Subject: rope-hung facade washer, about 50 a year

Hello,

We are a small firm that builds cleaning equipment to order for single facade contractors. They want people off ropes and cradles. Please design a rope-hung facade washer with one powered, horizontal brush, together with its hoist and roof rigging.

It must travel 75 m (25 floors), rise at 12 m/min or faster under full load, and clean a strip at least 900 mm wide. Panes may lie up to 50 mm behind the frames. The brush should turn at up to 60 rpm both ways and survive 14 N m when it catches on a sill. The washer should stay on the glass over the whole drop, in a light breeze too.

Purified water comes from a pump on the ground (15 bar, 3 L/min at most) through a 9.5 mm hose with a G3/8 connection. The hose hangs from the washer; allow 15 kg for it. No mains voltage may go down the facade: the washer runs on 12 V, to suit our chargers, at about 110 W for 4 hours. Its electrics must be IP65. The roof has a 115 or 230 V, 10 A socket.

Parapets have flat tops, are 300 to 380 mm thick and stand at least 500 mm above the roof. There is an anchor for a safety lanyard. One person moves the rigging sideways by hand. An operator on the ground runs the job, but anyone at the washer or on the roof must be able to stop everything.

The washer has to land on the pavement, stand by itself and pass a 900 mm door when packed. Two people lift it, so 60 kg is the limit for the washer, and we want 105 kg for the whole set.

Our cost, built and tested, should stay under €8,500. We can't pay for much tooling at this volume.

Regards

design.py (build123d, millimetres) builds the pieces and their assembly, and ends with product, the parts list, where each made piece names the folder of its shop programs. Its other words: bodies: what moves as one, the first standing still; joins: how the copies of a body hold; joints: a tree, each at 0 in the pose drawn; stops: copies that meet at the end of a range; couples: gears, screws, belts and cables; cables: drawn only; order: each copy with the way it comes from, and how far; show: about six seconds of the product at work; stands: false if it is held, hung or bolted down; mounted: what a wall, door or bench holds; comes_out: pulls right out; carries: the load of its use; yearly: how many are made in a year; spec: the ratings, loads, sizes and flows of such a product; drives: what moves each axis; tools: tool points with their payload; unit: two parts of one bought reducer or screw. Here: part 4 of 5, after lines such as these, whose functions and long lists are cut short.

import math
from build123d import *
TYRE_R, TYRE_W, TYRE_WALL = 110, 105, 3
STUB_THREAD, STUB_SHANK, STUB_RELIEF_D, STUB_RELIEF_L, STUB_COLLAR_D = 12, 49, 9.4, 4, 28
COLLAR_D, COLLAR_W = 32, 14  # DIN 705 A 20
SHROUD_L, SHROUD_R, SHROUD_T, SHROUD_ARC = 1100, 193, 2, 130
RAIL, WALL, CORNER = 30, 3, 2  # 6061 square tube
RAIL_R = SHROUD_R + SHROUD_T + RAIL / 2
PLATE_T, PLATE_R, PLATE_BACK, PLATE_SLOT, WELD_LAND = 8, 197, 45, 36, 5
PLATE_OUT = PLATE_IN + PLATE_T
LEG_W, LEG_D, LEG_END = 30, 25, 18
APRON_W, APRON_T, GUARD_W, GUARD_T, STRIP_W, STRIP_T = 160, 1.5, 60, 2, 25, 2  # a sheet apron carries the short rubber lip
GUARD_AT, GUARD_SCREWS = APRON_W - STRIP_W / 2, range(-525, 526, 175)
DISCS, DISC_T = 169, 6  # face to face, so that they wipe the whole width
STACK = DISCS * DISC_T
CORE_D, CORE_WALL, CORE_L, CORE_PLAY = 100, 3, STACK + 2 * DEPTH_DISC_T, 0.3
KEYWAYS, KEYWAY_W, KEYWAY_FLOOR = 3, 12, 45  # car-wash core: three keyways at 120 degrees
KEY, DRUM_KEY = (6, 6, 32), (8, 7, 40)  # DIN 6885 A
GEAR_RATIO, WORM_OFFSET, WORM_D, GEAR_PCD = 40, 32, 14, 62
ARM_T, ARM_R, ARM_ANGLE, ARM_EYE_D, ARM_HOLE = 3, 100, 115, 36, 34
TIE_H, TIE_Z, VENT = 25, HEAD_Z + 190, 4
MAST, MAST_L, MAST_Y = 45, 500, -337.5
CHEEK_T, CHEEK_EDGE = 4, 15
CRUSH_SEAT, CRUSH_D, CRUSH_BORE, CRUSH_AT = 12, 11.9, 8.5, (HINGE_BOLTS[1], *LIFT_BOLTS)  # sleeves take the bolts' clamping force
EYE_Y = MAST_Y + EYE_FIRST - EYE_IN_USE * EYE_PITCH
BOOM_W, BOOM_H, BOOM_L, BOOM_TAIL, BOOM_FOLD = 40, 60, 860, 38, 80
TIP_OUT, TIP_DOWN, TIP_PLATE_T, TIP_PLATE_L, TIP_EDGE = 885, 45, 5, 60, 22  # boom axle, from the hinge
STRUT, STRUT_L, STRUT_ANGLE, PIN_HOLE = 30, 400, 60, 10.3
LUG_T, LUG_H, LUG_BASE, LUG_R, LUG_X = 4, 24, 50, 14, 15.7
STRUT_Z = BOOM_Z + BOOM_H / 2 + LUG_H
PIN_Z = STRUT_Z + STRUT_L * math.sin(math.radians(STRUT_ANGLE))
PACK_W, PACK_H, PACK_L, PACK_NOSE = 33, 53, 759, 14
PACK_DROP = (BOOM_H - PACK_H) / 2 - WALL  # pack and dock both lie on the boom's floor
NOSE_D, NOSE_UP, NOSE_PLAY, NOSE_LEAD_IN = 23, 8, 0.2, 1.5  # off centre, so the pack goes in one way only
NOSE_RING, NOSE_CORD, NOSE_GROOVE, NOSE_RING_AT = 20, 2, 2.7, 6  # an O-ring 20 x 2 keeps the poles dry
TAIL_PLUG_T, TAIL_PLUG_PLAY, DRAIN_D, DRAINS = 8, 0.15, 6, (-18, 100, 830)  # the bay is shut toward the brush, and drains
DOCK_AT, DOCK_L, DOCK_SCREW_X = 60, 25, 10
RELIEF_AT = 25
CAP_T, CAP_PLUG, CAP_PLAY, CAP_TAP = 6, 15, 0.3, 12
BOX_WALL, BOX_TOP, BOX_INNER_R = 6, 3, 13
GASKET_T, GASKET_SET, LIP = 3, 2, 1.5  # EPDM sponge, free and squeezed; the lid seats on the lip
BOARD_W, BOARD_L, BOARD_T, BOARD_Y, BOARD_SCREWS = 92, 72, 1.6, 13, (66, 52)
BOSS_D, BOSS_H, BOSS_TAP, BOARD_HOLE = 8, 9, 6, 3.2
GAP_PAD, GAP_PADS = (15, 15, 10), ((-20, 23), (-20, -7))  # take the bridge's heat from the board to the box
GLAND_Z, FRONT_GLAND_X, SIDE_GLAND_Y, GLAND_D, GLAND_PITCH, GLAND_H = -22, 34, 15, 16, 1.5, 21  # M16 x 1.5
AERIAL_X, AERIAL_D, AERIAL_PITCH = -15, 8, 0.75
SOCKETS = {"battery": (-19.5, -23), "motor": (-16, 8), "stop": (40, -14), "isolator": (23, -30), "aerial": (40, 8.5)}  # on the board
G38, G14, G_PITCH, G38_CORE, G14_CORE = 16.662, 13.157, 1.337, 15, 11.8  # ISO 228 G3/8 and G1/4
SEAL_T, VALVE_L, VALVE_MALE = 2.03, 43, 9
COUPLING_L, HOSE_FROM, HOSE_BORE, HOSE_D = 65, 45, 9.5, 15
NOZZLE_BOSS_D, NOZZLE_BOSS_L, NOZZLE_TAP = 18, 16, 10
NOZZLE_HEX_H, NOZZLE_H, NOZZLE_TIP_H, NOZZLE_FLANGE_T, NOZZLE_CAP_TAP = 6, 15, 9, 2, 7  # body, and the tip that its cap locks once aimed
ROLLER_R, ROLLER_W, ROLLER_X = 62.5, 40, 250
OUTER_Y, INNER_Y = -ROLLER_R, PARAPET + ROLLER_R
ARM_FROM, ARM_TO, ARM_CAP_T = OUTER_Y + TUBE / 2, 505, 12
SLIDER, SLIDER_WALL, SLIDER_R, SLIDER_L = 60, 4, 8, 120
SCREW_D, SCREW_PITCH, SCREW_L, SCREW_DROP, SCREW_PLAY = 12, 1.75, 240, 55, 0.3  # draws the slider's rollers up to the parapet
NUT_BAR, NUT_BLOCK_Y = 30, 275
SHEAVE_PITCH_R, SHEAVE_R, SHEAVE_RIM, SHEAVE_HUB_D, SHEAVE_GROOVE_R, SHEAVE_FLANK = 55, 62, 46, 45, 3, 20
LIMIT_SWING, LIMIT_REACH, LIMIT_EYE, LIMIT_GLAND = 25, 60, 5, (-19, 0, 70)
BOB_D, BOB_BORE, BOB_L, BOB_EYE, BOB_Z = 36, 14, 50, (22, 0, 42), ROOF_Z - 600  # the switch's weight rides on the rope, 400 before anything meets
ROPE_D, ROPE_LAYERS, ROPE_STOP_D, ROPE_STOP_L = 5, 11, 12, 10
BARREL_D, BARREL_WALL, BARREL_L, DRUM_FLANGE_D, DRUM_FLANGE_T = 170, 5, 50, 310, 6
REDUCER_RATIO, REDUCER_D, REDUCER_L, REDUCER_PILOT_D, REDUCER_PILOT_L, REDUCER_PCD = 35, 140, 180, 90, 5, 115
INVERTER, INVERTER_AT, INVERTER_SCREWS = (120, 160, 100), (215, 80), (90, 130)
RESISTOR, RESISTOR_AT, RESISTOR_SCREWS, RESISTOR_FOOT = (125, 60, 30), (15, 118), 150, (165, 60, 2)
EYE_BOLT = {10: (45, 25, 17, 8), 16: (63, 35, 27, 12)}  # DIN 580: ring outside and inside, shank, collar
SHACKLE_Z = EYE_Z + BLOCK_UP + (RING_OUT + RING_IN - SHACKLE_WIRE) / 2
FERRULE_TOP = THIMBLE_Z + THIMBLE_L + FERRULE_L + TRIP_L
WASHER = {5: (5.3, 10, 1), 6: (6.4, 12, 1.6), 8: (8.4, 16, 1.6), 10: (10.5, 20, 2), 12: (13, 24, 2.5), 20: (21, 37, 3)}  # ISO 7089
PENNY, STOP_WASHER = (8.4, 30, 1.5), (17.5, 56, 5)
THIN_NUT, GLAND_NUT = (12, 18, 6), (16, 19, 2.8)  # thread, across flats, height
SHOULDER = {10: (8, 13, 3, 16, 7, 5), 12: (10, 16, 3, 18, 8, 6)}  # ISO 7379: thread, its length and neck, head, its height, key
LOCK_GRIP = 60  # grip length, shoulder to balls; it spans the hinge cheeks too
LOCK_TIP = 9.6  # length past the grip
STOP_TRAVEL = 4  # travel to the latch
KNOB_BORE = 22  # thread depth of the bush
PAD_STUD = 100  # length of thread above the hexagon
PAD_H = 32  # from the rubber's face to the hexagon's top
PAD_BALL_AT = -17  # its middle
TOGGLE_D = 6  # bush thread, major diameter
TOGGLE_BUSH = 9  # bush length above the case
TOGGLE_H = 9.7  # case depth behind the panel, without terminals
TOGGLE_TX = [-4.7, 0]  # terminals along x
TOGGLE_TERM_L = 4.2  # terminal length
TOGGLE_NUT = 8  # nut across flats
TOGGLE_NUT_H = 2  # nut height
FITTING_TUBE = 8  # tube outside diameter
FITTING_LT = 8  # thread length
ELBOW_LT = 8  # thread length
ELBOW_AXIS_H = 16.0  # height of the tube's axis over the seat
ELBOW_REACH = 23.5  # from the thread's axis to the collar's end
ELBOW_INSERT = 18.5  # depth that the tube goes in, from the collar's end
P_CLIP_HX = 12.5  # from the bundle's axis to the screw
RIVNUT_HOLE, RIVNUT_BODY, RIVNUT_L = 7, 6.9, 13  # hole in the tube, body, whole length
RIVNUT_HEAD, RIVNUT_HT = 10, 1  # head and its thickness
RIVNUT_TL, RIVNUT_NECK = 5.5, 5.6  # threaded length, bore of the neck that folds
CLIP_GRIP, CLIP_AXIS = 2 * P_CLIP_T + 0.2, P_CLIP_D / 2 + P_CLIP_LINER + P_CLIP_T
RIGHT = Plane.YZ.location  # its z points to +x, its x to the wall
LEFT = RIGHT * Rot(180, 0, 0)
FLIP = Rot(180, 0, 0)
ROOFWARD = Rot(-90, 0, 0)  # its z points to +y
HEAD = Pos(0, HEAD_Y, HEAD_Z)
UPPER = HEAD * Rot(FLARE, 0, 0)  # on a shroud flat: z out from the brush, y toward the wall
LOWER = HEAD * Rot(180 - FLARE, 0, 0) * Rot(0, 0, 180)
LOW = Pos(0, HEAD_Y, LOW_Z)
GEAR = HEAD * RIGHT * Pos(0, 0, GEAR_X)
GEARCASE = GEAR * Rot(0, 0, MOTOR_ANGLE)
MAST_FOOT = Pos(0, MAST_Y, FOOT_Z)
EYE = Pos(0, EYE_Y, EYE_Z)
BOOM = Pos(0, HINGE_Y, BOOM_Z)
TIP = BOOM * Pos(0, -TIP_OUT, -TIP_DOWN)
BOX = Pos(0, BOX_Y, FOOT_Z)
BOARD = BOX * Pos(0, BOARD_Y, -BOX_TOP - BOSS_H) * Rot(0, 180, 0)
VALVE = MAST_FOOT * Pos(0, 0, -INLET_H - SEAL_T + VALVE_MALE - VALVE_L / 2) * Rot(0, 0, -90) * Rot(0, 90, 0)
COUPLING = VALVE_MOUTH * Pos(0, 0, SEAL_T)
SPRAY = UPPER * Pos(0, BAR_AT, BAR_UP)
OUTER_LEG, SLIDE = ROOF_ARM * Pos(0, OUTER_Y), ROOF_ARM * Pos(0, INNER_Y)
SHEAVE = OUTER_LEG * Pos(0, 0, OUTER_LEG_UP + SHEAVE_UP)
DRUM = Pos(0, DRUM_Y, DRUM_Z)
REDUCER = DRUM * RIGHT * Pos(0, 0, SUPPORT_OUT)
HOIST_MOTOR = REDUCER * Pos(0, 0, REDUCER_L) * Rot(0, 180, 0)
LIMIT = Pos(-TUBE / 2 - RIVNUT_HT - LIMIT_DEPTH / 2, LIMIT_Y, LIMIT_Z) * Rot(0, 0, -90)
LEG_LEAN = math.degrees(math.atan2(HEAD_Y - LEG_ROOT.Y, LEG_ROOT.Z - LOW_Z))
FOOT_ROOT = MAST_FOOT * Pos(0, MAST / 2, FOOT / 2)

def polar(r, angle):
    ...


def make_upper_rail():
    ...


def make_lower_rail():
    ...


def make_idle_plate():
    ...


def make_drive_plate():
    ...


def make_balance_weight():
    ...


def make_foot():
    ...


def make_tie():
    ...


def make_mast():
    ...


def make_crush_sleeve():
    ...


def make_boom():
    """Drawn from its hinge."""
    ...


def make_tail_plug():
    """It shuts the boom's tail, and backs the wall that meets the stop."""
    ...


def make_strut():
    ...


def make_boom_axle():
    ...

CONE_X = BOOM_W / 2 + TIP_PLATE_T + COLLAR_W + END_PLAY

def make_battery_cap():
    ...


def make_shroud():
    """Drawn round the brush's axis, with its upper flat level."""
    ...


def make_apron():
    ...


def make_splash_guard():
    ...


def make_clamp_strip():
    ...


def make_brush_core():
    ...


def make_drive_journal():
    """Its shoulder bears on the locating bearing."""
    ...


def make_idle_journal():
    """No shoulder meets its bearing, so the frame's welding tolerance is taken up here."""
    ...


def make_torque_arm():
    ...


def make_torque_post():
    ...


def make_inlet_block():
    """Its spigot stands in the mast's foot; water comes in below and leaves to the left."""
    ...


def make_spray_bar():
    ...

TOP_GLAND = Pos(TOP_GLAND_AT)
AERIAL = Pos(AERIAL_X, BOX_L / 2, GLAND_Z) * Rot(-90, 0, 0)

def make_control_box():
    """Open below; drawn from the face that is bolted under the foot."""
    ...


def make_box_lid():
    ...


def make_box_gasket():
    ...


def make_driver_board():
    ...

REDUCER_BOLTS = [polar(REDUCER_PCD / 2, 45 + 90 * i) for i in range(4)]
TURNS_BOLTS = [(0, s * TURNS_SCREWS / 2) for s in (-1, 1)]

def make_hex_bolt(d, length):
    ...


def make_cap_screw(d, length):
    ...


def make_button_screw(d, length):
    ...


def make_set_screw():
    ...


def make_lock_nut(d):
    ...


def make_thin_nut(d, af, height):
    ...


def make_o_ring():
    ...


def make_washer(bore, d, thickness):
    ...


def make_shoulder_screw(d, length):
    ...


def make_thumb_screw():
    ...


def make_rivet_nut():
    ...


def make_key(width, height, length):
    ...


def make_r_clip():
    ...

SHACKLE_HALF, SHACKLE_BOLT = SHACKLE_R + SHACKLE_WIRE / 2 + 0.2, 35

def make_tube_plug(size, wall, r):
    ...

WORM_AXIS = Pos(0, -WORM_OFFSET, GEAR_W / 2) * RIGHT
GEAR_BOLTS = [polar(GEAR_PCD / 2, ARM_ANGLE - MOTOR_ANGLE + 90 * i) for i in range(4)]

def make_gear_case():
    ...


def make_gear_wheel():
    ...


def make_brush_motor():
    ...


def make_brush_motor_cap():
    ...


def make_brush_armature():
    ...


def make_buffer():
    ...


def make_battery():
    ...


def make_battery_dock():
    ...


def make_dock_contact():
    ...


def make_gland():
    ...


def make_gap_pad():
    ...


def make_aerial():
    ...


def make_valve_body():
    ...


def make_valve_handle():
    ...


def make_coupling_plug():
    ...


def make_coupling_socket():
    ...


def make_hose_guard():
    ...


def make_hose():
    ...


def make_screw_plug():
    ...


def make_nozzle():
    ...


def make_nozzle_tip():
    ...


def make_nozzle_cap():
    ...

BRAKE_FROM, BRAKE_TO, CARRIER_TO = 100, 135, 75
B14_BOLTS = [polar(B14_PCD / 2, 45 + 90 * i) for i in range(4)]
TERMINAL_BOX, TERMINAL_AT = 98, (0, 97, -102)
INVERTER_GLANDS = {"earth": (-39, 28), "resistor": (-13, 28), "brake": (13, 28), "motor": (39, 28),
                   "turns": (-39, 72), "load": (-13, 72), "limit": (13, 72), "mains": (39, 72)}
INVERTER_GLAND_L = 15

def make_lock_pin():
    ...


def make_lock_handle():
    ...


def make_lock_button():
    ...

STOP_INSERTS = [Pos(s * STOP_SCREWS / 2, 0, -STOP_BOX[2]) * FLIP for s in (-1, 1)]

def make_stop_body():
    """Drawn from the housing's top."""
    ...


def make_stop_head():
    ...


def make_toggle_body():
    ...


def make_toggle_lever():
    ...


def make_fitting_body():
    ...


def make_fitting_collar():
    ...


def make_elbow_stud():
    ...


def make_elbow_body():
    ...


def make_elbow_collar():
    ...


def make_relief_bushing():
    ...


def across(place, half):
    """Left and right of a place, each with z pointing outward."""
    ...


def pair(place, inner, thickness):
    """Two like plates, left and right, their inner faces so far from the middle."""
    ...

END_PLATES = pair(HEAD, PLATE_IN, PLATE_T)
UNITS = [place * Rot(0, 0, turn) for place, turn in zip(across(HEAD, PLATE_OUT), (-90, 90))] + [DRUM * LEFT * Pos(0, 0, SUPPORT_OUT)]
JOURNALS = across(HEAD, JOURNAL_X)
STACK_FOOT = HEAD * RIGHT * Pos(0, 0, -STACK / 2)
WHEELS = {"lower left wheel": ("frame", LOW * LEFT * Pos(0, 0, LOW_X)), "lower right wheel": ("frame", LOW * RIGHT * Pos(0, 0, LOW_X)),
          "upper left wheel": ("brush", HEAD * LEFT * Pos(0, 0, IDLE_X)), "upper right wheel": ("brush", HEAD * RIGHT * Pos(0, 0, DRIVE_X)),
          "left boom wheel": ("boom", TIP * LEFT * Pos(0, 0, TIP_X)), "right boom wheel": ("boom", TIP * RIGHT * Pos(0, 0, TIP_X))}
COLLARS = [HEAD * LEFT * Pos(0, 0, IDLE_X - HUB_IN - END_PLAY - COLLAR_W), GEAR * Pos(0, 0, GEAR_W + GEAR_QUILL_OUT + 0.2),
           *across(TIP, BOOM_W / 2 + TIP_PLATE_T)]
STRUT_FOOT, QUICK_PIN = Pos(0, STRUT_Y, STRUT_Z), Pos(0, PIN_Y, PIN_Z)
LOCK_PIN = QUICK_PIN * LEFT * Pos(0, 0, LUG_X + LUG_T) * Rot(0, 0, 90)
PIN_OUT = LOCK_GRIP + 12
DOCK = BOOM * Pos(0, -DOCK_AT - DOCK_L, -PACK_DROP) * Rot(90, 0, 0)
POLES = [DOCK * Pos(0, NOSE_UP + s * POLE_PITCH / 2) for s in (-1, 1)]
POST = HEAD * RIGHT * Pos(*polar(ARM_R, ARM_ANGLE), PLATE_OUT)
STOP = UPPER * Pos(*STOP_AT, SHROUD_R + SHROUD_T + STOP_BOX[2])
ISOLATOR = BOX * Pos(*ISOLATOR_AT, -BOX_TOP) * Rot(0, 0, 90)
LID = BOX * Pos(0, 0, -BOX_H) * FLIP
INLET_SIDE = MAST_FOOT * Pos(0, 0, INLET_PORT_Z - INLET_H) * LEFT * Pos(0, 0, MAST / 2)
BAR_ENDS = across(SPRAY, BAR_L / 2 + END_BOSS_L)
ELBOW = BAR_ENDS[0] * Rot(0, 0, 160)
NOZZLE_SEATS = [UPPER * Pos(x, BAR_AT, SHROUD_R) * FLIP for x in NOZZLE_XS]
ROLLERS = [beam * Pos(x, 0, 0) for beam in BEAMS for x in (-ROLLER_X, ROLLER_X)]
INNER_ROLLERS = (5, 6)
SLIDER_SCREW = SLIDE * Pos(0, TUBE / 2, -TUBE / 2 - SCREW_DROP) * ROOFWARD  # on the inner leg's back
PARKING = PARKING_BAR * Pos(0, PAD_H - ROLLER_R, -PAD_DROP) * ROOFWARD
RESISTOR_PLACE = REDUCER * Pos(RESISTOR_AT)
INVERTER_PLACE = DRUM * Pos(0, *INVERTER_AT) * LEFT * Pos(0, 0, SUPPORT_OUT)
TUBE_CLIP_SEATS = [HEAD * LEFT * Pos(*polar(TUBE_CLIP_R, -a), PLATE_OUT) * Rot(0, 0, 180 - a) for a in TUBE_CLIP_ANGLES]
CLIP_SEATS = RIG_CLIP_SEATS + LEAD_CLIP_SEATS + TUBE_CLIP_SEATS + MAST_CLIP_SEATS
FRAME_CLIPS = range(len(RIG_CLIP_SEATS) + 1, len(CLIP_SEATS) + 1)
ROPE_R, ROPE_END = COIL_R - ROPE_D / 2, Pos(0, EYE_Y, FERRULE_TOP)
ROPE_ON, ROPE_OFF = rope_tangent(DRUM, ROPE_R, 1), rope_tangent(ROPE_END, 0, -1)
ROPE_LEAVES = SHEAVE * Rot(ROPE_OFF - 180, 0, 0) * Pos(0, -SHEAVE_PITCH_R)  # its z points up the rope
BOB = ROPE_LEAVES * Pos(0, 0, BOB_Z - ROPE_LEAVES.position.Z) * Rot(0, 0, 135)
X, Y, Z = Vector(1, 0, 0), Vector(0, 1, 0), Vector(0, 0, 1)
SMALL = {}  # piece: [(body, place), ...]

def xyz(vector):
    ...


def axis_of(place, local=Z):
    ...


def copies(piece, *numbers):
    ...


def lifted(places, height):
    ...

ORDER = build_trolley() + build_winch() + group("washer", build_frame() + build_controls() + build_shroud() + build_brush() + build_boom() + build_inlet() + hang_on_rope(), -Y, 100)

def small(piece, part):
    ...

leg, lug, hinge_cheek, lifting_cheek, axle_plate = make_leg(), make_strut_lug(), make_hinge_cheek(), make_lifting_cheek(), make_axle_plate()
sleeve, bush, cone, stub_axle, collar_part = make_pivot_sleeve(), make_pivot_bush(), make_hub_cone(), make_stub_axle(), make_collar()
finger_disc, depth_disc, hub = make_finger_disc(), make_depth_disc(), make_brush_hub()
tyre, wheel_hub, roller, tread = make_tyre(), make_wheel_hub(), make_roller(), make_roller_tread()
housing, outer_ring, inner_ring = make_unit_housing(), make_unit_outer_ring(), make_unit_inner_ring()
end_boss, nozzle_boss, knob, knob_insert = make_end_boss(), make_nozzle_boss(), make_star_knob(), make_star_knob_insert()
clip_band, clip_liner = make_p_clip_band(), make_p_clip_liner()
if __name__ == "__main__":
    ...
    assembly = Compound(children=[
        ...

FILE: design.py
        *[MAST_FOOT * Pos(0, 0, z) * RIGHT * make_crush_sleeve() for z in CRUSH_AT],  # Crush sleeve
        UPPER * Pos(0, RAIL / 2, RAIL_R) * make_upper_rail(),  # Upper rail-1
        LOWER * Pos(0, RAIL / 2, RAIL_R) * make_lower_rail(),  # Lower rail-1
        END_PLATES[0] * make_idle_plate(),  # Idle plate-1
        END_PLATES[1] * make_drive_plate(),  # Drive plate-1
        END_PLATES[0] * Pos(0, 0, PLATE_T) * make_balance_weight(),  # Balance weight-1
        *[LOW * Pos(s * (PLATE_OUT - LEG_W / 2), 0, 0) * Rot(LEG_LEAN, 0, 0) * leg for s in (-1, 1)],  # Leg
        FOOT_ROOT * make_foot(),  # Foot-1
        Pos(0, MAST_Y + MAST / 2, TIE_Z) * make_tie(),  # Tie-1
        MAST_FOOT * make_mast(),  # Mast-1
        MAST_FOOT * Pos(0, 0, MAST_L) * make_tube_plug(MAST, WALL, CORNER),  # Mast plug-1
        *[place * lug for place in pair(QUICK_PIN * Rot(90, 0, 0), LUG_X, LUG_T) + pair(STRUT_FOOT, LUG_X, LUG_T)],  # Strut lug
        *[place * hinge_cheek for place in pair(BOOM, MAST / 2, CHEEK_T)],  # Hinge cheek
        *[place * lifting_cheek for place in pair(MAST_FOOT, MAST / 2, CHEEK_T)],  # Lifting cheek
        UPPER * make_shroud(),  # Shroud-1
        LOWER * Pos(0, RAIL / 2, SHROUD_R - APRON_T) * make_apron(),  # Apron-1
        LOWER * Pos(0, GUARD_AT, SHROUD_R) * make_splash_guard(),  # Splash guard-1
        LOWER * Pos(0, GUARD_AT, SHROUD_R + GUARD_T) * make_clamp_strip(),  # Clamp strip-1
        HEAD * RIGHT * make_brush_core(),  # Brush core-1
        *[STACK_FOOT * Pos(0, 0, i * DISC_T) * Rot(0, 0, 360 * i / KEYWAYS) * finger_disc for i in range(DISCS)],  # Finger disc
        *[place * depth_disc for place in across(HEAD, STACK / 2)],  # Depth disc
        *[place * hub for place in across(HEAD, CORE_L / 2)],  # Brush hub
        JOURNALS[0] * make_idle_journal(),  # Idle journal-1
        JOURNALS[1] * make_drive_journal(),  # Drive journal-1
        *[place * housing for place in UNITS],  # Bearing housing
        *[place * outer_ring for place in UNITS],  # Bearing outer ring
        *[place * inner_ring for place in UNITS],  # Bearing inner ring
        GEARCASE * make_gear_case(),  # Gear case-1
        GEAR * make_gear_wheel(),  # Gear wheel-1
        GEARCASE * WORM_AXIS * make_brush_motor(),  # Brush motor-1
        GEARCASE * WORM_AXIS * make_brush_motor_cap(),  # Brush motor cap-1
        GEARCASE * WORM_AXIS * make_brush_armature(),  # Brush armature-1
        GEAR * Rot(0, 0, ARM_ANGLE) * Pos(0, 0, -ARM_T) * make_torque_arm(),  # Torque arm-1
        POST * make_torque_post(),  # Torque post-1
        GEAR * Pos(*polar(ARM_R, ARM_ANGLE), -ARM_T / 2) * make_buffer(),  # Buffer-1
        *[place * collar_part for place in COLLARS],  # Collar
        *[place * stub_axle for place in across(LOW, PLATE_OUT)],  # Stub axle
        *[place * tyre for _, place in WHEELS.values()],  # Tyre
        *[place * wheel_hub for _, place in WHEELS.values()],  # Wheel hub
        BOOM * make_boom(),  # Boom-1
        BOOM * Pos(0, BOOM_TAIL - TAIL_PLUG_T) * ROOFWARD * make_tail_plug(),  # Tail plug-1
        *[place * axle_plate for place in pair(TIP, BOOM_W / 2, TIP_PLATE_T)],  # Axle plate
        TIP * RIGHT * make_boom_axle(),  # Boom axle-1
        *[place * cone for place in across(TIP, CONE_X)],  # Hub cone
        STRUT_FOOT * Rot(STRUT_ANGLE - 90, 0, 0) * make_strut(),  # Strut-1
        LOCK_PIN * make_lock_pin(),  # Quick pin-1
        LOCK_PIN * make_lock_handle(),  # Quick pin handle-1
        LOCK_PIN * make_lock_button(),  # Quick pin button-1
        DOCK * make_battery_dock(),  # Battery dock-1
        *[place * make_dock_contact() for place in POLES],  # Dock contact
        DOCK * make_battery(),  # Battery-1
        DOCK * Pos(0, NOSE_UP, -NOSE_RING_AT) * make_o_ring(),  # Battery seal-1
        BOOM * Pos(0, -BOOM_L, 0) * Rot(-90, 0, 0) * make_battery_cap(),  # Battery cap-1
        BOOM * Pos(0, CAP_PLUG / 2 - BOOM_L, BOOM_H / 2) * make_thumb_screw(),  # Thumb screw-1
        BOOM * Pos(0, -RELIEF_AT, -BOOM_H / 2) * FLIP * make_relief_bushing(),  # Strain relief-1
        BOX * make_control_box(),  # Control box-1
        LID * Pos(0, 0, -GASKET_SET) * make_box_gasket(),  # Box gasket-1
        LID * make_box_lid(),  # Box lid-1
        BOARD * make_driver_board(),  # Driver board-1
        STOP * make_stop_body(),  # Stop button-1
        STOP * make_stop_head(),  # Stop button head-1
        BOX * TOP_GLAND * Pos(0, 0, -BOX_TOP) * FLIP * make_thin_nut(*GLAND_NUT),  # Gland nut-1
        *[BOARD * Pos(*at, -BOSS_H) * make_gap_pad() for at in GAP_PADS],  # Gap pad
        ISOLATOR * make_toggle_body(),  # Isolator-1
        ISOLATOR * Pos(0, 0, BOX_TOP) * make_thin_nut(TOGGLE_D, TOGGLE_NUT, TOGGLE_NUT_H),  # Isolator nut-1
        ISOLATOR * make_toggle_lever(),  # Isolator lever-1
        BOX * AERIAL * make_aerial(),  # Aerial-1
        MAST_FOOT * make_inlet_block(),  # Inlet block-1
        INLET_SIDE * make_fitting_body(),  # Push fitting-1
        INLET_SIDE * make_fitting_collar(),  # Push fitting collar-1
        VALVE * make_valve_body(),  # Valve-1
        VALVE * make_valve_handle(),  # Valve handle-1
        COUPLING * make_coupling_plug(),  # Coupling plug-1
        COUPLING * make_coupling_socket(),  # Coupling socket-1
        COUPLING * make_hose_guard(),  # Hose guard-1
        COUPLING * make_hose(),  # Hose-1
        SPRAY * make_spray_bar(),  # Spray bar-1
        *[place * end_boss for place in BAR_ENDS],  # End boss
        *[place * nozzle_boss for place in lifted(NOZZLE_SEATS, -SHROUD_T)],  # Nozzle boss
        ELBOW * make_elbow_stud(),  # Elbow stud-1
        ELBOW * make_elbow_body(),  # Elbow-1
        ELBOW * make_elbow_collar(),  # Elbow collar-1
        BAR_ENDS[1] * Pos(0, 0, SEAL_T) * make_screw_plug(),  # Screw plug-1
        *small("Nozzle", make_nozzle()),  # Nozzle
        *small("Nozzle tip", make_nozzle_tip()),  # Nozzle tip
        *small("Nozzle cap", make_nozzle_cap()),  # Nozzle cap
        *small("Bonded seal", make_washer(17.28, 23.8, SEAL_T)),  # Bonded seal
        *small("Gland", make_gland()),  # Gland
        *[seat * Pos(-P_CLIP_HX, 0, 0) * clip_band for seat in CLIP_SEATS],  # Clip band
        *[seat * Pos(-P_CLIP_HX, 0, 0) * clip_liner for seat in CLIP_SEATS],  # Clip liner
        *small("R-clip", make_r_clip()),  # R-clip
        *small("Key 6x6x32", make_key(*KEY)),  # Key 6x6x32
        *small("Shoulder screw 10x40", make_shoulder_screw(10, 40)),  # Shoulder screw 10x40
        *small("Shoulder screw 12x40", make_shoulder_screw(12, 40)),  # Shoulder screw 12x40
        *small("Shoulder screw 12x60", make_shoulder_screw(12, 60)),  # Shoulder screw 12x60
        *small("Bolt M6x20", make_hex_bolt(6, 20)),  # Bolt M6x20
        *small("Bolt M8x20", make_hex_bolt(8, 20)),  # Bolt M8x20
        *small("Bolt M8x70", make_hex_bolt(8, 70)),  # Bolt M8x70
        *small("Bolt M10x25", make_hex_bolt(10, 25)),  # Bolt M10x25
        *small("Bolt M10x35", make_hex_bolt(10, 35)),  # Bolt M10x35
        *small("Bolt M10x70", make_hex_bolt(10, 70)),  # Bolt M10x70
        *small("Cap screw M3x6", make_cap_screw(3, 6)),  # Cap screw M3x6
        *small("Cap screw M5x45", make_cap_screw(5, 45)),  # Cap screw M5x45
        *small("Rivet nut", make_rivet_nut()),  # Rivet nut
        *small("Cap screw M5x55", make_cap_screw(5, 55)),  # Cap screw M5x55
        *small("Cap screw M6x20", make_cap_screw(6, 20)),  # Cap screw M6x20
        *small("Button screw M8x20", make_button_screw(8, 20)),  # Button screw M8x20
        *small("Button screw M4x12", make_button_screw(4, 12)),  # Button screw M4x12
        *small("Button screw M5x10", make_button_screw(5, 10)),  # Button screw M5x10
        *small("Button screw M5x16", make_button_screw(5, 16)),  # Button screw M5x16
        *small("Button screw M5x40", make_button_screw(5, 40)),  # Button screw M5x40
        *small("Button screw M5x45", make_button_screw(5, 45)),  # Button screw M5x45
        *small("Button screw M6x12", make_button_screw(6, 12)),  # Button screw M6x12
        *small("Set screw M6x6", make_set_screw()),  # Set screw M6x6
        *small("Lock nut M5", make_lock_nut(5)),  # Lock nut M5
        *small("Lock nut M6", make_lock_nut(6)),  # Lock nut M6
        *small("Lock nut M8", make_lock_nut(8)),  # Lock nut M8
        *small("Lock nut M10", make_lock_nut(10)),  # Lock nut M10
        *small("Lock nut M12", make_lock_nut(12)),  # Lock nut M12
        *small("Thin nut M12", make_thin_nut(*THIN_NUT)),  # Thin nut M12
        *small("Washer M5", make_washer(*WASHER[5])),  # Washer M5
        *small("Washer M6", make_washer(*WASHER[6])),  # Washer M6
        *small("Washer M8", make_washer(*WASHER[8])),  # Washer M8
        *small("Washer M10", make_washer(*WASHER[10])),  # Washer M10
        *small("Washer M12", make_washer(*WASHER[12])),  # Washer M12
        *small("Washer M20", make_washer(*WASHER[20])),  # Washer M20
        *small("Sealing washer M5", make_washer(*WASHER[5])),  # Sealing washer M5
        *small("Penny washer", make_washer(*PENNY)),  # Penny washer
    ])


# ======== The product

BLUE, STEEL, BLACK = "#1b8ee0 paint", "stainless steel", "black plastic"
AL, AL_SHEET, INOX, S235, POM = "aluminium 6061-T6", "aluminium 5052-H32", "stainless steel 304", "mild steel S235", "acetal (POM)"
MADE = {
    (AL, BLUE): ["Upper rail", "Lower rail", "Idle plate", "Drive plate", "Leg", "Foot", "Tie", "Mast", "Strut lug", "Boom", "Axle plate", "Strut", "Battery cap",
                 "Tail plug", "Reducer support", "Bearing support"],
    (AL, "aluminium"): ["Brush hub", "Inlet block", "Control box"],
    ("aluminium 6063-T6", "aluminium"): ["Brush core"],
    (AL_SHEET, "white paint"): ["Shroud"],
    (AL_SHEET, "aluminium"): ["Box lid"],
    (AL_SHEET, "black paint"): ["Apron", "Clamp strip"],
    (AL_SHEET, BLUE): ["Drum guard"],
    (INOX, STEEL): ["Hinge cheek", "Lifting cheek", "Pivot sleeve", "Crush sleeve", "Eye block", "Boom axle", "Stub axle", "Drive journal", "Idle journal",
                    "Torque arm", "Torque post", "Spray bar", "End boss", "Nozzle boss"],
    (POM, BLACK): ["Pivot bush", "Hub cone"],
    (POM, "white plastic"): ["Sheave"],
    ("HDPE", BLACK): ["Depth disc"],
    ("foam", "#1c1f33 plastic"): ["Finger disc"],
    ("rubber EPDM", "black rubber"): ["Splash guard"],
    ("foam", "black rubber"): ["Box gasket"],
    ("FR4", "green"): ["Driver board"],
    (S235, BLUE): ["Roof arm", "Arm cap", "Outer leg", "Inner leg", "Slider", "Roller beam", "Handle", "Nut block", "Parking bar", "Sheave cheek", "Spreader",
                   "Drum shaft", "Drum barrel", "Balance weight"],
    ("structural steel S355", BLUE): ["Drum flange"],
}
STANDARDS = {"Bolt": "ISO4017", "Cap screw": "ISO4762", "Button screw": "ISO7380", "Set screw": "ISO4026", "Lock nut": "ISO7040", "Thin nut": "ISO4035",
             "Washer": "ISO7089", "Sealing washer": "NYLON"}
PITCH = {3: 0.5, 4: 0.7, 5: 0.8, 6: 1, 8: 1.25, 10: 1.5, 12: 1.75, 16: 2, G38: G_PITCH, G14: G_PITCH}


def thread(male, d, place, length, pitch=None, skip=0):
    """A thread that runs from a place down its -z."""
    return {"male": male, "d": d, "pitch": pitch or PITCH[d], "from": xyz((place * Pos(0, 0, -skip)).position), "to": xyz((place * Pos(0, 0, -length)).position)}


def unit(name, material, finish, grams, *threads):
    return {"bought": name, "material": material, "finish": finish, "grams": grams, **({"threads": list(threads)} if threads else {})}


HERE = Location()
WHEEL_UNIT = "balloon wheel 220 x 105, PVC tyre at 0.17 bar, bore 20, plain bearing, 35 kg"
ROLLER_UNIT = "solid wheel 125 x 32, bore 12, roller bearing, polyurethane on nylon, 150 kg"
BEARING_UNIT = "oval flanged bearing unit UCFL204, shaft 20, bolts 90 apart, sealed stainless insert"
GEARMOTOR = "worm gearbox motor 12 V 100 W, 40:1, 60 rpm, 10 N m, hollow shaft 20, IP66"
REDUCER_UNIT = "planetary gearbox 35:1, 250 N m, hollow shaft 30, IEC 80 B14 input with 8 N m spring-applied brake 24 V and sprung hand release"
HOIST_UNIT = "IEC induction motor 80 B14, 0.37 kW, six poles, 920 rpm, 230/400 V, rear shaft end with hexagon socket 8 for a crank"
LIMIT_UNIT = "hoist limit switch with sprung lever, held shut by its weight, 24 V 3 A, IP66"
TURNS_UNIT = "geared cam limit switch for 120 turns, two NC cams, hollow shaft 12 with flat, on legs, 24 V 3 A, IP66"
NOZZLE_UNIT = "flat fan nozzle, G1/4 body with strainer, cap and tip, 120 degrees, 0.5 L/min at 3 bar, thread sealed"
KNOB_UNIT = "star knob 63, M12 threaded bush, DIN 6336"
PAD_UNIT = "levelling foot M12 x 100, base 80, rubber pad, 500 kg"
STOP_UNIT = "emergency stop button in slim housing 84 x 40, 30 mm head, twist release, 1 NC, IP65"
TOGGLE_UNIT = "sealed toggle switch with M6 bush and nut, on-off, 3 A 30 V DC, IP67"
VALVE_UNIT = "mini ball valve G3/8, male to female, T handle, stainless, 15 bar"
COUPLING_UNIT = "water quick coupling DN 7.2, G3/8 plug, socket with 9.5 crimp tail and kink guard, stainless, 15 bar"
FITTING_UNIT = "push-in water fitting G3/8, 8 mm tube, straight, stainless, 10 bar"
ELBOW_UNIT = "push-in water elbow G3/8, 8 mm tube, swivelling, stainless stud, 10 bar"
DOCK_UNIT = "battery socket, keyed, two poles, potted leads, 12 V 30 A"
CLIP_UNIT = "P-clip 8 mm, band 12 wide, rubber-lined steel, M5"
TAG_UNIT = "crimp ring terminal M5, blue, 1.5-2.5 mm2"
SHACKLE_UNIT = "safety dee shackle 6 mm, bolt type, stainless A4, 250 kg"
QUICK_PIN_UNIT = "ball lock pin 10 x 60, T handle, stainless, 43 kN double shear"
BOUGHT = {
    "Tyre": unit(WHEEL_UNIT, "PVC", "#b9bfc6 plastic", 680),
    "Wheel hub": unit(WHEEL_UNIT, "PP", BLACK, 400),
    "Roller": unit(ROLLER_UNIT, "pa6", "white nylon", 142),
    "Roller tread": unit(ROLLER_UNIT, "TPU", "grey rubber", 177),
    "Bearing housing": unit(BEARING_UNIT, "cast iron", BLUE, 300),
    "Bearing outer ring": unit(BEARING_UNIT, "stainless steel 420", "bright steel", 88),
    "Bearing inner ring": unit(BEARING_UNIT, "stainless steel 420", "bright steel", 72),
    "Gear case": unit(GEARMOTOR, "aluminium", "aluminium", 700, *[thread(False, 6, Pos(x, y) * FLIP, 12) for x, y in GEAR_BOLTS]),
    "Gear wheel": unit(GEARMOTOR, "phosphor bronze", "bright steel", 300),
    "Brush motor": unit(GEARMOTOR, "mild steel", "black paint", 1150),
    "Brush motor cap": unit(GEARMOTOR, "pa6", BLACK, 100),
    "Brush armature": unit(GEARMOTOR, "steel C45", "bright steel", 620),
    "Buffer": unit("torque arm bush 12 x 20 x 16, polyurethane", "TPU", "#c0281e plastic", 7),
    "Collar": unit("set collar DIN705 A 20, stainless A2", INOX, STEEL, 52, thread(False, 6, Pos(0, 0, COLLAR_W / 2) * LEFT * Pos(0, 0, COLLAR_D / 2), 6)),
    "Battery": unit("lithium-ion battery 12 V 40 Ah, sealed stick pack with protection board, thermistor and 20 A fuse", "ABS", BLACK, 2900),
    "Battery dock": unit(DOCK_UNIT, "pa6", BLACK, 50,
                         *[thread(False, 4, Pos(x, -PACK_H / 2, -DOCK_L / 2) * Rot(90, 0, 0), 10) for x in (-DOCK_SCREW_X, DOCK_SCREW_X)]),
    "Dock contact": unit(DOCK_UNIT, "brass", "brass", 2.7),
    "Battery seal": {"bought": f"ORING {NOSE_RING}x{NOSE_CORD}", "material": "rubber EPDM"},
    "Thumb screw": unit("knurled thumb screw M5 x 12, low, head 20 x 4, nylon locking patch", "stainless steel 303", STEEL, 11, thread(True, 5, HERE, 12)),
    "Strain relief": unit("strain relief bushing, hole 14 x 12.6, round cord 8", "pa6", BLACK, 2.1),
    "Mast plug": unit("tube end plug or cap, plug for tube 45 x 45 x 3", "polyethylene", BLACK, 13),
    "Arm plug": unit("tube end plug or cap, plug for tube 50 x 50 x 3", "polyethylene", BLACK, 15),
    "Quick pin": unit(QUICK_PIN_UNIT, INOX, STEEL, 50.2),
    "Quick pin handle": unit(QUICK_PIN_UNIT, "pa6", BLACK, 8.5),
    "Quick pin button": unit(QUICK_PIN_UNIT, "aluminium", "red", 0.8),
    "Eye bolt": unit("eye bolt DIN580 M10, 230 kg, stainless A2", INOX, STEEL, 93, thread(True, 10, HERE, 17)),
    "Tie-back eye": unit("eye bolt DIN580 M16, 700 kg, steel C15E, zinc-plated", "forged steel C15E", "zinc steel", 273, thread(True, 16, HERE, EYE_BOLT[16][2])),
    "Stop washer": unit("extra large washer ISO7094 M16, 56 x 5, zinc steel", "zinc steel", "zinc steel", 87),
    "Slider screw": {"bought": f"ROD M{SCREW_D}x{SCREW_L}", "material": INOX, "finish": STEEL},
    "Star knob": unit(KNOB_UNIT, "pa6, glass-filled", BLACK, 64.5),
    "Star knob insert": unit(KNOB_UNIT, "zinc steel", "zinc steel", 15.1, thread(False, SCREW_D, FLIP, KNOB_BORE)),
    "Parking screw": unit(PAD_UNIT, "zinc steel", "zinc steel", 109.9, thread(True, SCREW_D, FLIP, PAD_STUD)),
    "Parking pad": unit(PAD_UNIT, "pa6", BLACK, 48),
    "Sheave bush": unit("sintered bronze bush 16 x 22 x 16", "sintered bronze", "bronze", 18.91),
    "Shackle": unit(SHACKLE_UNIT, "stainless steel 316", STEEL, 24),
    "Shackle pin": unit(SHACKLE_UNIT, "stainless steel 316", STEEL, 10, thread(True, 6, HERE, SHACKLE_BOLT, skip=2 * SHACKLE_HALF - 2)),
    "Rope eye": unit("wire rope 5 mm 7x19, thimble eye with pressed ferrule and trip collar, 16 kN", "zinc steel", "zinc steel", 50),
    "Rope coil": unit("wire rope 5 mm 7x19, galvanised, 80 m, 16 kN", "zinc steel", "zinc steel", 7650),
    "R-clip": unit("R-clip 4 mm, for 16 to 20 mm pin, DIN11024, stainless A2", "spring steel", STEEL, 18),
    "Key 6x6x32": unit("parallel key DIN6885 A 6 x 6 x 32, stainless A4", "stainless steel 316", STEEL, 8.7),
    "Drum key": unit("parallel key DIN6885 A 8 x 7 x 40, steel C45", "steel C45", "bright steel", 16.8),
    **{f"Shoulder screw {d}x{length}": unit(f"shoulder screw {d} x {length}, M{SHOULDER[d][0]}, ISO 7379, 12.9, zinc flake", "alloy steel 12.9", "zinc steel", grams,
                                            thread(True, SHOULDER[d][0], HERE, SHOULDER[d][1], skip=SHOULDER[d][2]))
       for d, length, grams in ((10, 40, 39), (12, 40, 58), (12, 60, 76))},
    "Rivet nut": unit("blind rivet nut M5, flat head, sheet 0.5-3, steel", "zinc steel", "zinc steel", 1.96,
                      thread(False, 5, HERE, RIVNUT_L - RIVNUT_HT, skip=RIVNUT_L - RIVNUT_HT - RIVNUT_TL)),
    "Penny washer": unit("large or penny washer M8, 30 x 1.5, stainless A2", INOX, STEEL, 7.7),
    "Clip band": unit(CLIP_UNIT, "zinc steel", "zinc steel", 4.9),
    "Clip liner": {**unit(CLIP_UNIT, "rubber", "black rubber", 0.9), "flexible": True},
    "Gland": unit("brass cable gland M16 x 1.5, cable 5 to 9 mm, IP68", "brass", "nickel", 26, thread(True, GLAND_D, HERE, BOX_WALL, GLAND_PITCH)),
    "Aerial": unit("stub aerial 868 MHz, M8 stud, U.FL lead, IP67", "ABS", BLACK, 9, thread(True, AERIAL_D, HERE, BOX_WALL, AERIAL_PITCH)),
    "Stop button": unit(STOP_UNIT, "pa6", "yellow plastic", 60, *[thread(False, 5, at, 10) for at in STOP_INSERTS]),
    "Stop button head": unit(STOP_UNIT, "pa6", "red plastic", 6),
    "Gland nut": unit("thin panel nut M16x1.5, hexagon 19, 2.8 thick, brass", "brass", "nickel", 3.09, thread(False, GLAND_D, FLIP, GLAND_NUT[2], GLAND_PITCH)),
    "Gap pad": unit("thermal gap pad 15 x 15 x 10, 3 W/mK, insulating, self-adhesive", "silicone", "grey rubber", 6),
    "Isolator": unit(TOGGLE_UNIT, "brass", "nickel", 3.4, thread(True, TOGGLE_D, FLIP, TOGGLE_BUSH, 0.75, skip=0.5)),
    "Isolator nut": unit(TOGGLE_UNIT, "brass", "nickel", 0.5, thread(False, TOGGLE_D, FLIP, TOGGLE_NUT_H, 0.75)),
    "Isolator lever": unit(TOGGLE_UNIT, "brass", "chrome", 0.9),
    "Valve": unit(VALVE_UNIT, "stainless steel 316", STEEL, 68, thread(True, G38, LEFT * Pos(0, 0, VALVE_L / 2), VALVE_MALE), thread(False, G38, RIGHT * Pos(0, 0, VALVE_L / 2), 9.5)),
    "Valve handle": unit(VALVE_UNIT, "aluminium", "red", 7),
    "Coupling plug": unit(COUPLING_UNIT, "stainless steel 316", STEEL, 45, thread(True, G38, HERE, VALVE_MALE)),
    "Coupling socket": unit(COUPLING_UNIT, "stainless steel 316", STEEL, 130),
    "Hose guard": unit(COUPLING_UNIT, "TPE", "white plastic", 28),
    "Hose": unit("water hose 9.5 x 15, braided, 15 bar", "rubber EPDM", "#b0323c plastic", 130),
    "Push fitting": unit(FITTING_UNIT, "stainless steel 316", STEEL, 33, thread(True, G38, HERE, FITTING_LT)),
    "Push fitting collar": unit(FITTING_UNIT, "pom", BLACK, 0.42),
    "Elbow stud": unit(ELBOW_UNIT, "stainless steel 316", STEEL, 27, thread(True, G38, HERE, ELBOW_LT)),
    "Elbow": unit(ELBOW_UNIT, "pbt", BLACK, 5.6),
    "Elbow collar": unit(ELBOW_UNIT, "pom", "blue plastic", 0.42),
    "Screw plug": unit("screw plug DIN908 G3/8, stainless, hexagon socket 8", INOX, STEEL, 25, thread(True, G38, HERE, 12)),
    "Bonded seal": unit("bonded seal G 3/8, 17.28 x 23.8 x 2.03, nitrile, 400 bar", "rubber NBR", "zinc steel", 2.4),
    "Nozzle": unit(NOZZLE_UNIT, INOX, STEEL, 31, thread(True, G14, HERE, NOZZLE_TAP), thread(True, G38, FLIP, NOZZLE_H, skip=NOZZLE_HEX_H)),
    "Nozzle tip": unit(NOZZLE_UNIT, INOX, STEEL, 8),
    "Nozzle cap": unit(NOZZLE_UNIT, INOX, STEEL, 19, thread(False, G38, Pos(0, 0, NOZZLE_FLANGE_T), NOZZLE_CAP_TAP + NOZZLE_FLANGE_T)),
    "Reducer case": unit(REDUCER_UNIT, "aluminium", "grey paint", 4200, *[thread(False, 10, Pos(x, y) * FLIP, 20) for x, y in REDUCER_BOLTS]),
    "Reducer brake": unit(REDUCER_UNIT, "cast iron", "black paint", 2845),
    "Reducer carrier": unit(REDUCER_UNIT, "steel C45", "bright steel", 1550),
    "Reducer sun": unit(REDUCER_UNIT, "steel C45", "bright steel", 410),
    "Hoist motor": unit(HOIST_UNIT, "aluminium", "grey paint", 8360, *[thread(False, 6, Pos(x, y), 12) for x, y in B14_BOLTS]),
    "Hoist motor cowl": unit(HOIST_UNIT, "mild steel", "black paint", 285),
    "Hoist motor shaft": unit(HOIST_UNIT, "steel C45", "steel", 885),
    "Inverter": unit("hoist frequency inverter 115/230 V 0.37 kW, IP65, with mains inlet, fuse, stop button, safe torque off, two-way radio remote, brake chopper, "
                     "24 V brake output, load and limit inputs", "PC", "light grey plastic", 1900,
                     *[thread(False, 5, at * FLIP, 12) for at in GridLocations(*INVERTER_SCREWS, 2, 2)]),
    "Limit switch": unit(LIMIT_UNIT, "zinc", "yellow paint", 220),
    "Limit lever": unit(LIMIT_UNIT, INOX, STEEL, 40),
    "Limit weight": unit("ring weight for a hoist limit switch, bore 14, with lanyard", "zinc steel", "yellow paint", 340),
    "Turns switch": unit(TURNS_UNIT, "pa6", "yellow plastic", 280, *[thread(False, 5, Pos(at) * FLIP, 12) for at in TURNS_BOLTS]),
    "Turns switch shaft": unit(TURNS_UNIT, INOX, STEEL, 35),
    "Load pin": unit("load pin 16 x 64, 5 kN, with flag, 24 V, 4 to 20 mA, IP67", "stainless steel 420", STEEL, 190),
    "Braking resistor": unit("braking resistor 200 ohm 200 W, aluminium case, with thermal cut-out, IP65", "aluminium", "aluminium", 450),
    "Earth tag": unit(TAG_UNIT, "copper, tinned", "tin", 0.76),
    "Earth tag sleeve": unit(TAG_UNIT, "pvc", "blue plastic", 0.09),
}
PIECES = {name: {"folder": name.lower().replace(" ", "_"), "material": material, "finish": finish} for (material, finish), names in MADE.items() for name in names}
PIECES["Stub axle"]["threads"] = [thread(True, STUB_THREAD, HERE, STUB_SHANK, skip=STUB_RELIEF_L)]
PIECES["Leg"]["threads"] = [thread(False, STUB_THREAD, RIGHT * Pos(0, 0, LEG_W / 2), LEG_W)]
PIECES |= BOUGHT

for piece in SMALL.keys() - BOUGHT.keys():
    kind, size = piece.rsplit(" ", 1)
    PIECES[piece] = {"bought": f"{STANDARDS[kind]} {size}", **({} if kind == "Sealing washer" else {"finish": STEEL, "material": INOX})}


def named(*pieces):
    """Every copy of these pieces that the order of assembly puts."""
    def walk(steps):
        return [name for step in steps for name in (walk(step["steps"]) if "steps" in step else step["put"])]
    return [name for name in walk(ORDER) if name.rsplit("-", 1)[0] in pieces]


BODIES = {
    "rig": ["Roof arm-1"],
    "slider": ["Slider-1", "Inner leg-1", "Roller beam-3", "Parking bar-1"],
    "slider screw": ["Slider screw-1", "Star knob-1", "Star knob insert-1"],
    "parking screw": ["Parking screw-1", "Star knob-2", "Star knob insert-2"],
    "parking pad": ["Parking pad-1"],
    **{f"roller {n}": [f"Roller-{n}", f"Roller tread-{n}"] for n in range(1, len(ROLLERS) + 1)},
    "sheave": named("Sheave", "Sheave bush"),
    "limit lever": ["Limit lever-1"],
    "limit weight": ["Limit weight-1"],
    "drum": named("Drum shaft", "Drum barrel", "Drum flange", "Drum key", "Rope coil", "Reducer carrier", "Turns switch shaft") + ["Bearing inner ring-3"],
    "hoist rotor": ["Hoist motor shaft-1", "Reducer sun-1"],
    "rope end": named("Rope eye", "Shackle", "Shackle pin"),
    "hook": named("Eye bolt", "Eye block") + copies("Pivot bush", 1, 2),
    "frame": named("Upper rail", "Lower rail", "Idle plate", "Drive plate", "Leg", "Foot", "Tie", "Mast", "Mast plug", "Hinge cheek", "Lifting cheek", "Pivot sleeve",
                   "Crush sleeve", "Shroud", "Apron", "Splash guard", "Clamp strip", "Gear case", "Brush motor", "Brush motor cap", "Torque arm", "Torque post", "Buffer", "Stub axle",
                   "Control box", "Box gasket", "Box lid", "Driver board", "Stop button", "Gland nut", "Gap pad", "Isolator", "Isolator nut",
                   "Aerial", "Balance weight", "Hose", "Push fitting collar", "Elbow collar",
                   "Inlet block", "Push fitting", "Valve", "Coupling plug", "Coupling socket", "Hose guard", "Spray bar", "End boss", "Nozzle boss", "Elbow stud", "Elbow", "Screw plug")
    + copies("Strut lug", 1, 2) + copies("Bearing housing", 1, 2) + copies("Bearing outer ring", 1, 2)
    + copies("Clip band", *FRAME_CLIPS) + copies("Clip liner", *FRAME_CLIPS),
    "brush": named("Brush core", "Finger disc", "Depth disc", "Brush hub", "Idle journal", "Drive journal", "Gear wheel")
    + copies("Bearing inner ring", 1, 2) + copies("Collar", 1, 2),
    "brush rotor": ["Brush armature-1"],
    "boom": named("Boom", "Tail plug", "Axle plate", "Boom axle", "Hub cone", "Battery", "Battery seal", "Battery dock", "Dock contact", "Battery cap", "Thumb screw", "Strain relief")
    + copies("Strut lug", 3, 4) + copies("Pivot bush", 3, 4) + copies("Collar", 3, 4),
    "strut": ["Strut-1"],
    "quick pin": ["Quick pin-1", "Quick pin handle-1", "Quick pin button-1"],
    **{name: [f"Tyre-{n}", f"Wheel hub-{n}"] for n, name in enumerate(WHEELS, 1)},
    "valve": ["Valve handle-1"],
    "stop": ["Stop button head-1"],
    "isolator": ["Isolator lever-1"],
}
for piece, entries in SMALL.items():
    for n, (body, _) in enumerate(entries, 1):
        BODIES[body].append(f"{piece}-{n}")

# Aluminium and stainless are TIG welded, the trolley and drum MIG welded.
WELDS = {
    "Lower rail-1": ["Idle plate-1", "Drive plate-1", "Leg-1", "Leg-2", "Foot-1"],
    "Upper rail-1": ["Idle plate-1", "Drive plate-1", "Tie-1"],
    "Mast-1": ["Foot-1", "Tie-1", "Strut lug-1", "Strut lug-2"],
    "Boom-1": ["Axle plate-1", "Axle plate-2", "Strut lug-3", "Strut lug-4", "Tail plug-1"],
    "Spray bar-1": named("End boss", "Nozzle boss"),
    "Roof arm-1": ["Outer leg-1", "Arm cap-1", "Roller beam-1", "Roller beam-4", "Nut block-1", "Spreader-1", "Spreader-2"],
    "Outer leg-1": ["Roller beam-2", "Sheave cheek-1", "Sheave cheek-2"],
    "Handle-1": ["Roller beam-1", "Roller beam-4"],
    "Handle-2": ["Roller beam-1", "Roller beam-4"],
    "Inner leg-1": ["Slider-1", "Roller beam-3"],
    "Parking bar-1": ["Roller beam-3"],
    "Drum guard-1": ["Reducer support-1"],
    "Drum shaft-1": named("Drum flange"),
    "Drum barrel-1": named("Drum flange"),
}
JOINS = [[a, b, "weld"] for a, others in WELDS.items() for b in others] + [
    ["Pivot bush-1", "Eye block-1", "press"], ["Pivot bush-2", "Eye block-1", "press"], ["Pivot bush-3", "Boom-1", "press"], ["Pivot bush-4", "Boom-1", "press"],
    ["Mast plug-1", "Mast-1", "press"], ["Arm plug-1", "Outer leg-1", "press"], ["Sheave bush-1", "Sheave-1", "press"], ["Sheave bush-2", "Sheave-1", "press"],
    ["Gap pad-1", "Control box-1", "glue"], ["Gap pad-2", "Control box-1", "glue"],
    ["Strain relief-1", "Boom-1", "snap"], ["Buffer-1", "Torque arm-1", "snap"],
    ["Rope coil-1", "Drum barrel-1", "linked"], ["Rope eye-1", "Shackle-1", "linked"], ["Hose-1", "Coupling socket-1", "crimp"], ["Hose guard-1", "Coupling socket-1", "press"],
    *[[f"Rivet nut-{n}", tube, "crimp"] for n, tube in enumerate(["Outer leg-1"] * 4 + ["Roof arm-1"] * 2 + ["Mast-1"] * 2, 1)],
    # The wheel's maker stretches each tyre's beads on to its rim
    *[[tyre, hub, "press"] for tyre, hub in zip(copies("Tyre", *range(1, 7)), copies("Wheel hub", *range(1, 7)))],
    *[[f"R-clip-{n}", axle, "snap"] for n, axle in enumerate(["Stub axle-1", "Stub axle-2", "Boom axle-1", "Boom axle-1"], 1)],
]


def hinge(name, on, place, axis=X, **more):
    return {"name": name, "type": "hinge", "on": on, "moves": name, "at": xyz(place.position), "axis": xyz(axis), **more}


def point(body, place, direction=None):
    return [body, xyz(place.position)] + ([xyz(Vector(direction).normalized())] if direction else [])


def along(body, place, height, sign=1):
    """A cable's point on the axis of a gland, port or fitting."""
    return point(body, place * Pos(0, 0, height), axis_of(place) * sign)


def in_clip(body, seat, heading):
    way = axis_of(seat, Y)
    return point(body, seat * Pos(-P_CLIP_HX, 0, CLIP_AXIS), way * way.dot(heading))


def on_board(socket, shift=0, height=3):
    x, y = SOCKETS[socket]
    return BOARD * Pos(x + shift, y, BOARD_T + height)


def on_wheel(centre, r, angle):
    """A negative radius: on the far side of a wheel that turns the other way."""
    return point("rig", centre * Pos(0, *polar(r, angle)), (0, *polar(1, angle + 90)))


def from_inverter(name, drop):
    """A cable's first points: its gland, and so far straight down."""
    x, z = INVERTER_GLANDS[name]
    return [point("rig", INVERTER_PLACE * Pos(x, INVERTER[1] / 2 + INVERTER_GLAND_L + down, z), -Z) for down in (0, drop)]


def turns_on_drum(length):
    return (math.sqrt((BARREL_D / 2) ** 2 + length * ROPE_D ** 2 / (math.pi * BARREL_L)) - BARREL_D / 2) * BARREL_L / ROPE_D ** 2


ROPE_PER_DEGREE, SCREW_PER_DEGREE = math.radians(ROPE_R), SCREW_PITCH / 360
TRAVEL, WOUND = 75000, 75000  # 25 floors; the rope on the drum as it stands, of which four turns never come off
RISE = BOB_Z - FERRULE_TOP
DROP = TRAVEL - RISE
DRUM_RANGE = [360 * (turns_on_drum(WOUND) - turns_on_drum(WOUND - out)) for out in (-RISE, DROP)]
SLIDER_RANGE = [NUT_BLOCK_Y + NUT_BAR / 2 + SLIDER_L / 2 - INNER_Y, ARM_TO + ARM_CAP_T - SLIDER_L / 2 - INNER_Y]
PARKING_RANGE = [(PAD_H + reach - ROLLER_R) / SCREW_PER_DEGREE for reach in (NUT_BAR / 2, PAD_STUD - KNOB_BORE - THIN_NUT[2] - NUT_BAR / 2)]
STRUT_FOLD = 180 - STRUT_ANGLE + math.degrees(math.asin((LUG_H - STRUT / 2) / (STRUT_L + STRUT / 2)))
STRUT_PLAY = -math.degrees((LUG_H - STRUT / 2 * sum(polar(1, STRUT_ANGLE))) / (PIN_Z - STRUT_Z))
ISOLATOR_TABS = [(x, 0, -TOGGLE_H - TOGGLE_TERM_L) for x in TOGGLE_TX]
LEAD_END = BOOM * Pos(0, 12 - DOCK_AT, NOSE_UP - PACK_DROP)
PIN_FREES = LOCK_GRIP + LOCK_TIP - LUG_T - 0.3
WASH = 900
WASH_TURN = {name: (-math.degrees(WASH / TYRE_R) - (1080 if on == "brush" else 0)) for name, (on, _) in WHEELS.items() if on != "boom"}
MOTOR_ENTRY = HOIST_MOTOR * Pos(TERMINAL_AT) * Pos(-TERMINAL_BOX / 2, 0, 0) * LEFT
BRAKE_ENTRY = REDUCER * Pos(0, 0, (BRAKE_FROM + BRAKE_TO) / 2) * RIGHT * Pos(0, 0, REDUCER_D / 2 - 5)
RESISTOR_ENTRY = RESISTOR_PLACE * Pos(RESISTOR[0] / 2, -18, RESISTOR[2] / 2) * RIGHT
LANYARD_WAY = (BOB * Pos(BOB_EYE)).position - (LIMIT * Pos(0, -LIMIT_REACH)).position

product = {
    "name": "Sky Pro cable-hung facade washer with parapet winch",
    "yearly": 50,
    "pieces": PIECES,
    "bodies": BODIES,
    "joins": JOINS,
    "joints": [
        *[hinge(f"roller {n}", "slider" if n in INNER_ROLLERS else "rig", place * Pos(0, 0, ROLLER_W / 2), axis_of(place)) for n, place in enumerate(ROLLERS, 1)],
        {**hinge("slider", "rig", SLIDE, Y, range=SLIDER_RANGE), "type": "slide"},
        hinge("slider screw", "slider", SLIDER_SCREW, Y, range=[end / SCREW_PER_DEGREE for end in SLIDER_RANGE]),
        {**hinge("parking screw", "slider", PARKING, -Y, range=PARKING_RANGE), "type": "screw", "pitch": SCREW_PITCH},
        hinge("parking pad", "parking screw", PARKING * Pos(0, 0, PAD_BALL_AT), Y),
        hinge("sheave", "rig", SHEAVE),
        hinge("limit lever", "rig", LIMIT, axis_of(LIMIT, -X), range=[0, LIMIT_SWING], holds_by=["Limit switch-1", "Limit lever-1"]),
        hinge("limit weight", "rig", BOB, axis_of(BOB), slack=True),
        hinge("drum", "rig", DRUM, -X, range=DRUM_RANGE),
        hinge("hoist rotor", "rig", HOIST_MOTOR, -X),
        {"name": "hoist", "type": "cord", "on": "rig", "moves": "rope end", "at": xyz(ROPE_LEAVES.position), "axis": [0, 0, -1], "range": [-RISE, DROP]},
        hinge("hook", "rope end", Pos(0, EYE_Y, SHACKLE_Z), slack=True),  # rope and shackle also let the washer roll and yaw
        # The centre of mass lies under the eye, so the washer hangs upright; the wall ends its swing toward it
        {**hinge("pitch", "hook", EYE, range=[-20, 20], holds_by="load"), "moves": "frame"},
        hinge("brush", "frame", HEAD),
        hinge("brush rotor", "frame", GEARCASE * WORM_AXIS, axis_of(GEARCASE * WORM_AXIS)),
        {"name": "quick pin", "type": "slide", "on": "frame", "moves": "quick pin", "at": xyz(QUICK_PIN.position), "axis": [-1, 0, 0], "range": [0, PIN_OUT], "comes_out": True},
        # In use strut and quick pin hold the boom as a closed triangle; the stop takes it only with the pin drawn
        # Folded, it is held against its stop by the same pin, put through the hinge cheeks' outer holes.
        hinge("boom", "frame", BOOM, -X, range=[0, BOOM_FOLD], after={"quick pin": PIN_FREES, "strut": STRUT_FOLD}),
        hinge("strut", "boom", STRUT_FOOT, range=[STRUT_PLAY, STRUT_FOLD], after={"quick pin": PIN_FREES}, holds_by=["Quick pin-1", "Strut-1"]),
        *[hinge(name, on, place) for name, (on, place) in WHEELS.items()],
        hinge("valve", "frame", VALVE, -axis_of(VALVE), range=[0, 90]),
        {"name": "stop", "type": "slide", "on": "frame", "moves": "stop", "at": xyz(STOP.position), "axis": xyz(-axis_of(STOP)), "range": [0, STOP_TRAVEL]},
        hinge("isolator", "frame", ISOLATOR * Pos(0, 0, TOGGLE_BUSH - 0.35 * TOGGLE_D), axis_of(ISOLATOR, Y), range=[0, 25]),
    ],
    "stops": [{"joint": "boom", "at": at, "between": ["Boom-1", "Pivot sleeve-1"]} for at in (0, BOOM_FOLD)]
    + [{"joint": "strut", "at": STRUT_FOLD, "between": ["Strut-1", "Boom-1"]}, {"joint": "strut", "at": STRUT_PLAY, "between": ["Strut-1", "Mast-1"]}]
    + [{"joint": "slider", "at": at, "between": ["Slider-1", stop]} for at, stop in zip(SLIDER_RANGE, ("Nut block-1", "Stop washer-1"))]
    + [{"joint": "parking screw", "at": at, "between": [stop, "Parking bar-1"]} for at, stop in zip(PARKING_RANGE, ("Parking screw-1", "Thin nut M12-1"))],
    "couples": [
        {"follows": "hoist", "drive": "drum", "ratio": ROPE_PER_DEGREE, "drum": "Rope coil-1"},  # the rope's radius falls from 137 to 87 as it pays out
        {"follows": "slider", "drive": "slider screw", "ratio": SCREW_PER_DEGREE, "between": ["Nut block-1", "Slider screw-1"]},
        {"follows": "hoist rotor", "drive": "drum", "ratio": REDUCER_RATIO, "between": ["Reducer sun-1", "Reducer carrier-1"], "unit": True},
        {"follows": "brush rotor", "drive": "brush", "ratio": GEAR_RATIO, "between": ["Brush armature-1", "Gear wheel-1"], "unit": True},
    ],
    # Hoist: 740 N at most asks 102 N m of the drum; the brake holds 280; 14 to 23 m/min at 50 Hz. Stalled on the bare barrel it pulls
    # 2.1 kN, which eye bolt, shackle and rollers bear within their ratings. Brush: 40 to 60 rpm, both ways.
    "drives": [
        {"joint": "drum", "by": ["Hoist motor-1", "Hoist motor shaft-1"], "rated": 121, "peak": 181, "speed": 158, "brake": True},
        {"joint": "brush", "by": ["Brush motor-1", "Brush armature-1"], "rated": 10, "peak": 14, "speed": 360},
    ],
    "tools": [{"on": "Coupling socket-1", "at": xyz((COUPLING * Pos(0, 0, COUPLING_L)).position), "payload_kg": 15}],  # 75 m of hose, full of water
    # Supply and signals
    # 12 V 20 A from the battery, by its dock and lead to J1 of the driver board: 15 A fuse, shunt, main relay, then
    #   - the four-transistor bridge (9 A running, limited to 13 A), by J2 and the motor lead to the brush motor;
    #   - ahead of the relay, through a 1 A fuse, the isolator (J4), a polarity diode and the stop button (J3): the relay's coil, 35 mA, and the
    #     3.3 V 150 mA converter for microcontroller and radio, whose aerial is on J5. Either switch cuts brush and radio; when the supply
    #     comes back, the relay stays open until the remote gives a new start.
    # Washer and winch each run only while they hear the other's radio signal, so the stop button on either, or on the remote, stops both.
    #   The driver board stops the brush with 5% of the charge left, which feeds radio and stop on the way in. A washer that has gone
    #   silent is brought in by crank and hand release, with the mains unplugged; load pin, limit switch and turns switch are then dead.
    # 115/230 V 10 A from a 30 mA residual-current socket to the inverter's fused inlet; an earth wire of its own goes to the trolley's
    #   stud. From the inverter:
    #   - 3 x 230 V 2.1 A and earth to the hoist motor, and 24 V 1 A to the brake, which closes at any stop or when the mains fail;
    #   - the chopper's 390 V 2 A to the braking resistor, which takes some 130 W while the washer is lowered;
    #   - 24 V, 4 to 20 mA, through the load pin: over 925 N in the rope blocks hoisting, under 150 N (slack rope) blocks lowering;
    #   - 24 V 10 mA through the limit switch, which blocks hoisting, and through the turns switch: one cam blocks lowering at the
    #     ground or at four turns, the other takes the torque off 200 above the limit switch.
    # Water: a pump on the ground meters 2.5 L/min, which gives 3 bar at the five nozzles, and 11 at the pump with the washer 75 m up.
    #   The hose is uncoupled before the washer lands.
    "cables": [
        {"name": "rope", "d": ROPE_D, "finish": "zinc steel", "through": [
            on_wheel(DRUM, -ROPE_R, ROPE_ON), *[on_wheel(SHEAVE, SHEAVE_PITCH_R, a) for a in (ROPE_ON, 45, 90, 135, ROPE_OFF)],
            *[along("limit weight", BOB, up, -1) for up in (BOB_L, 0)], point("rope end", ROPE_END, -axis_of(BOB))]},
        {"name": "limit lanyard", "d": 2, "finish": STEEL, "through": [point("limit lever", LIMIT * Pos(0, -LIMIT_REACH, -LIMIT_EYE), LANYARD_WAY),
                                                                       point("limit weight", BOB * Pos(BOB_EYE) * Pos(0, 0, LIMIT_EYE), LANYARD_WAY)]},
        {"name": "water tube", "d": FITTING_TUBE, "finish": "#232a4d plastic", "through": [
            along("frame", INLET_SIDE, 3), along("frame", INLET_SIDE, 40), point("frame", LOW * Pos(-170, -195, 20), (-1, 0.35, -0.2)), point("frame", LOW * Pos(-290, -150, 2), (-1, 0.3, 0)),
            point("frame", LOW * Pos(-430, -120, 30), (-1, 0.05, 0.35)), point("frame", LOW * Pos(-530, -122, 72), (-1, -0.1, 0.7)), point("frame", LOW * Pos(-570, -133, 140), (0, -0.2, 1)),
            *[in_clip("frame", seat, Z) for seat in TUBE_CLIP_SEATS],
            *[along("frame", ELBOW * Pos(0, 0, ELBOW_AXIS_H) * RIGHT, reach, -1) for reach in (ELBOW_REACH + 20, ELBOW_REACH - ELBOW_INSERT)]]},
        *[{"name": "battery core", "d": 3, "finish": colour, "through": [along("boom", pole, -DOCK_L - 3, -1), point("boom", LEAD_END, Y)]}
          for pole, colour in zip(POLES, ("red plastic", BLACK))],
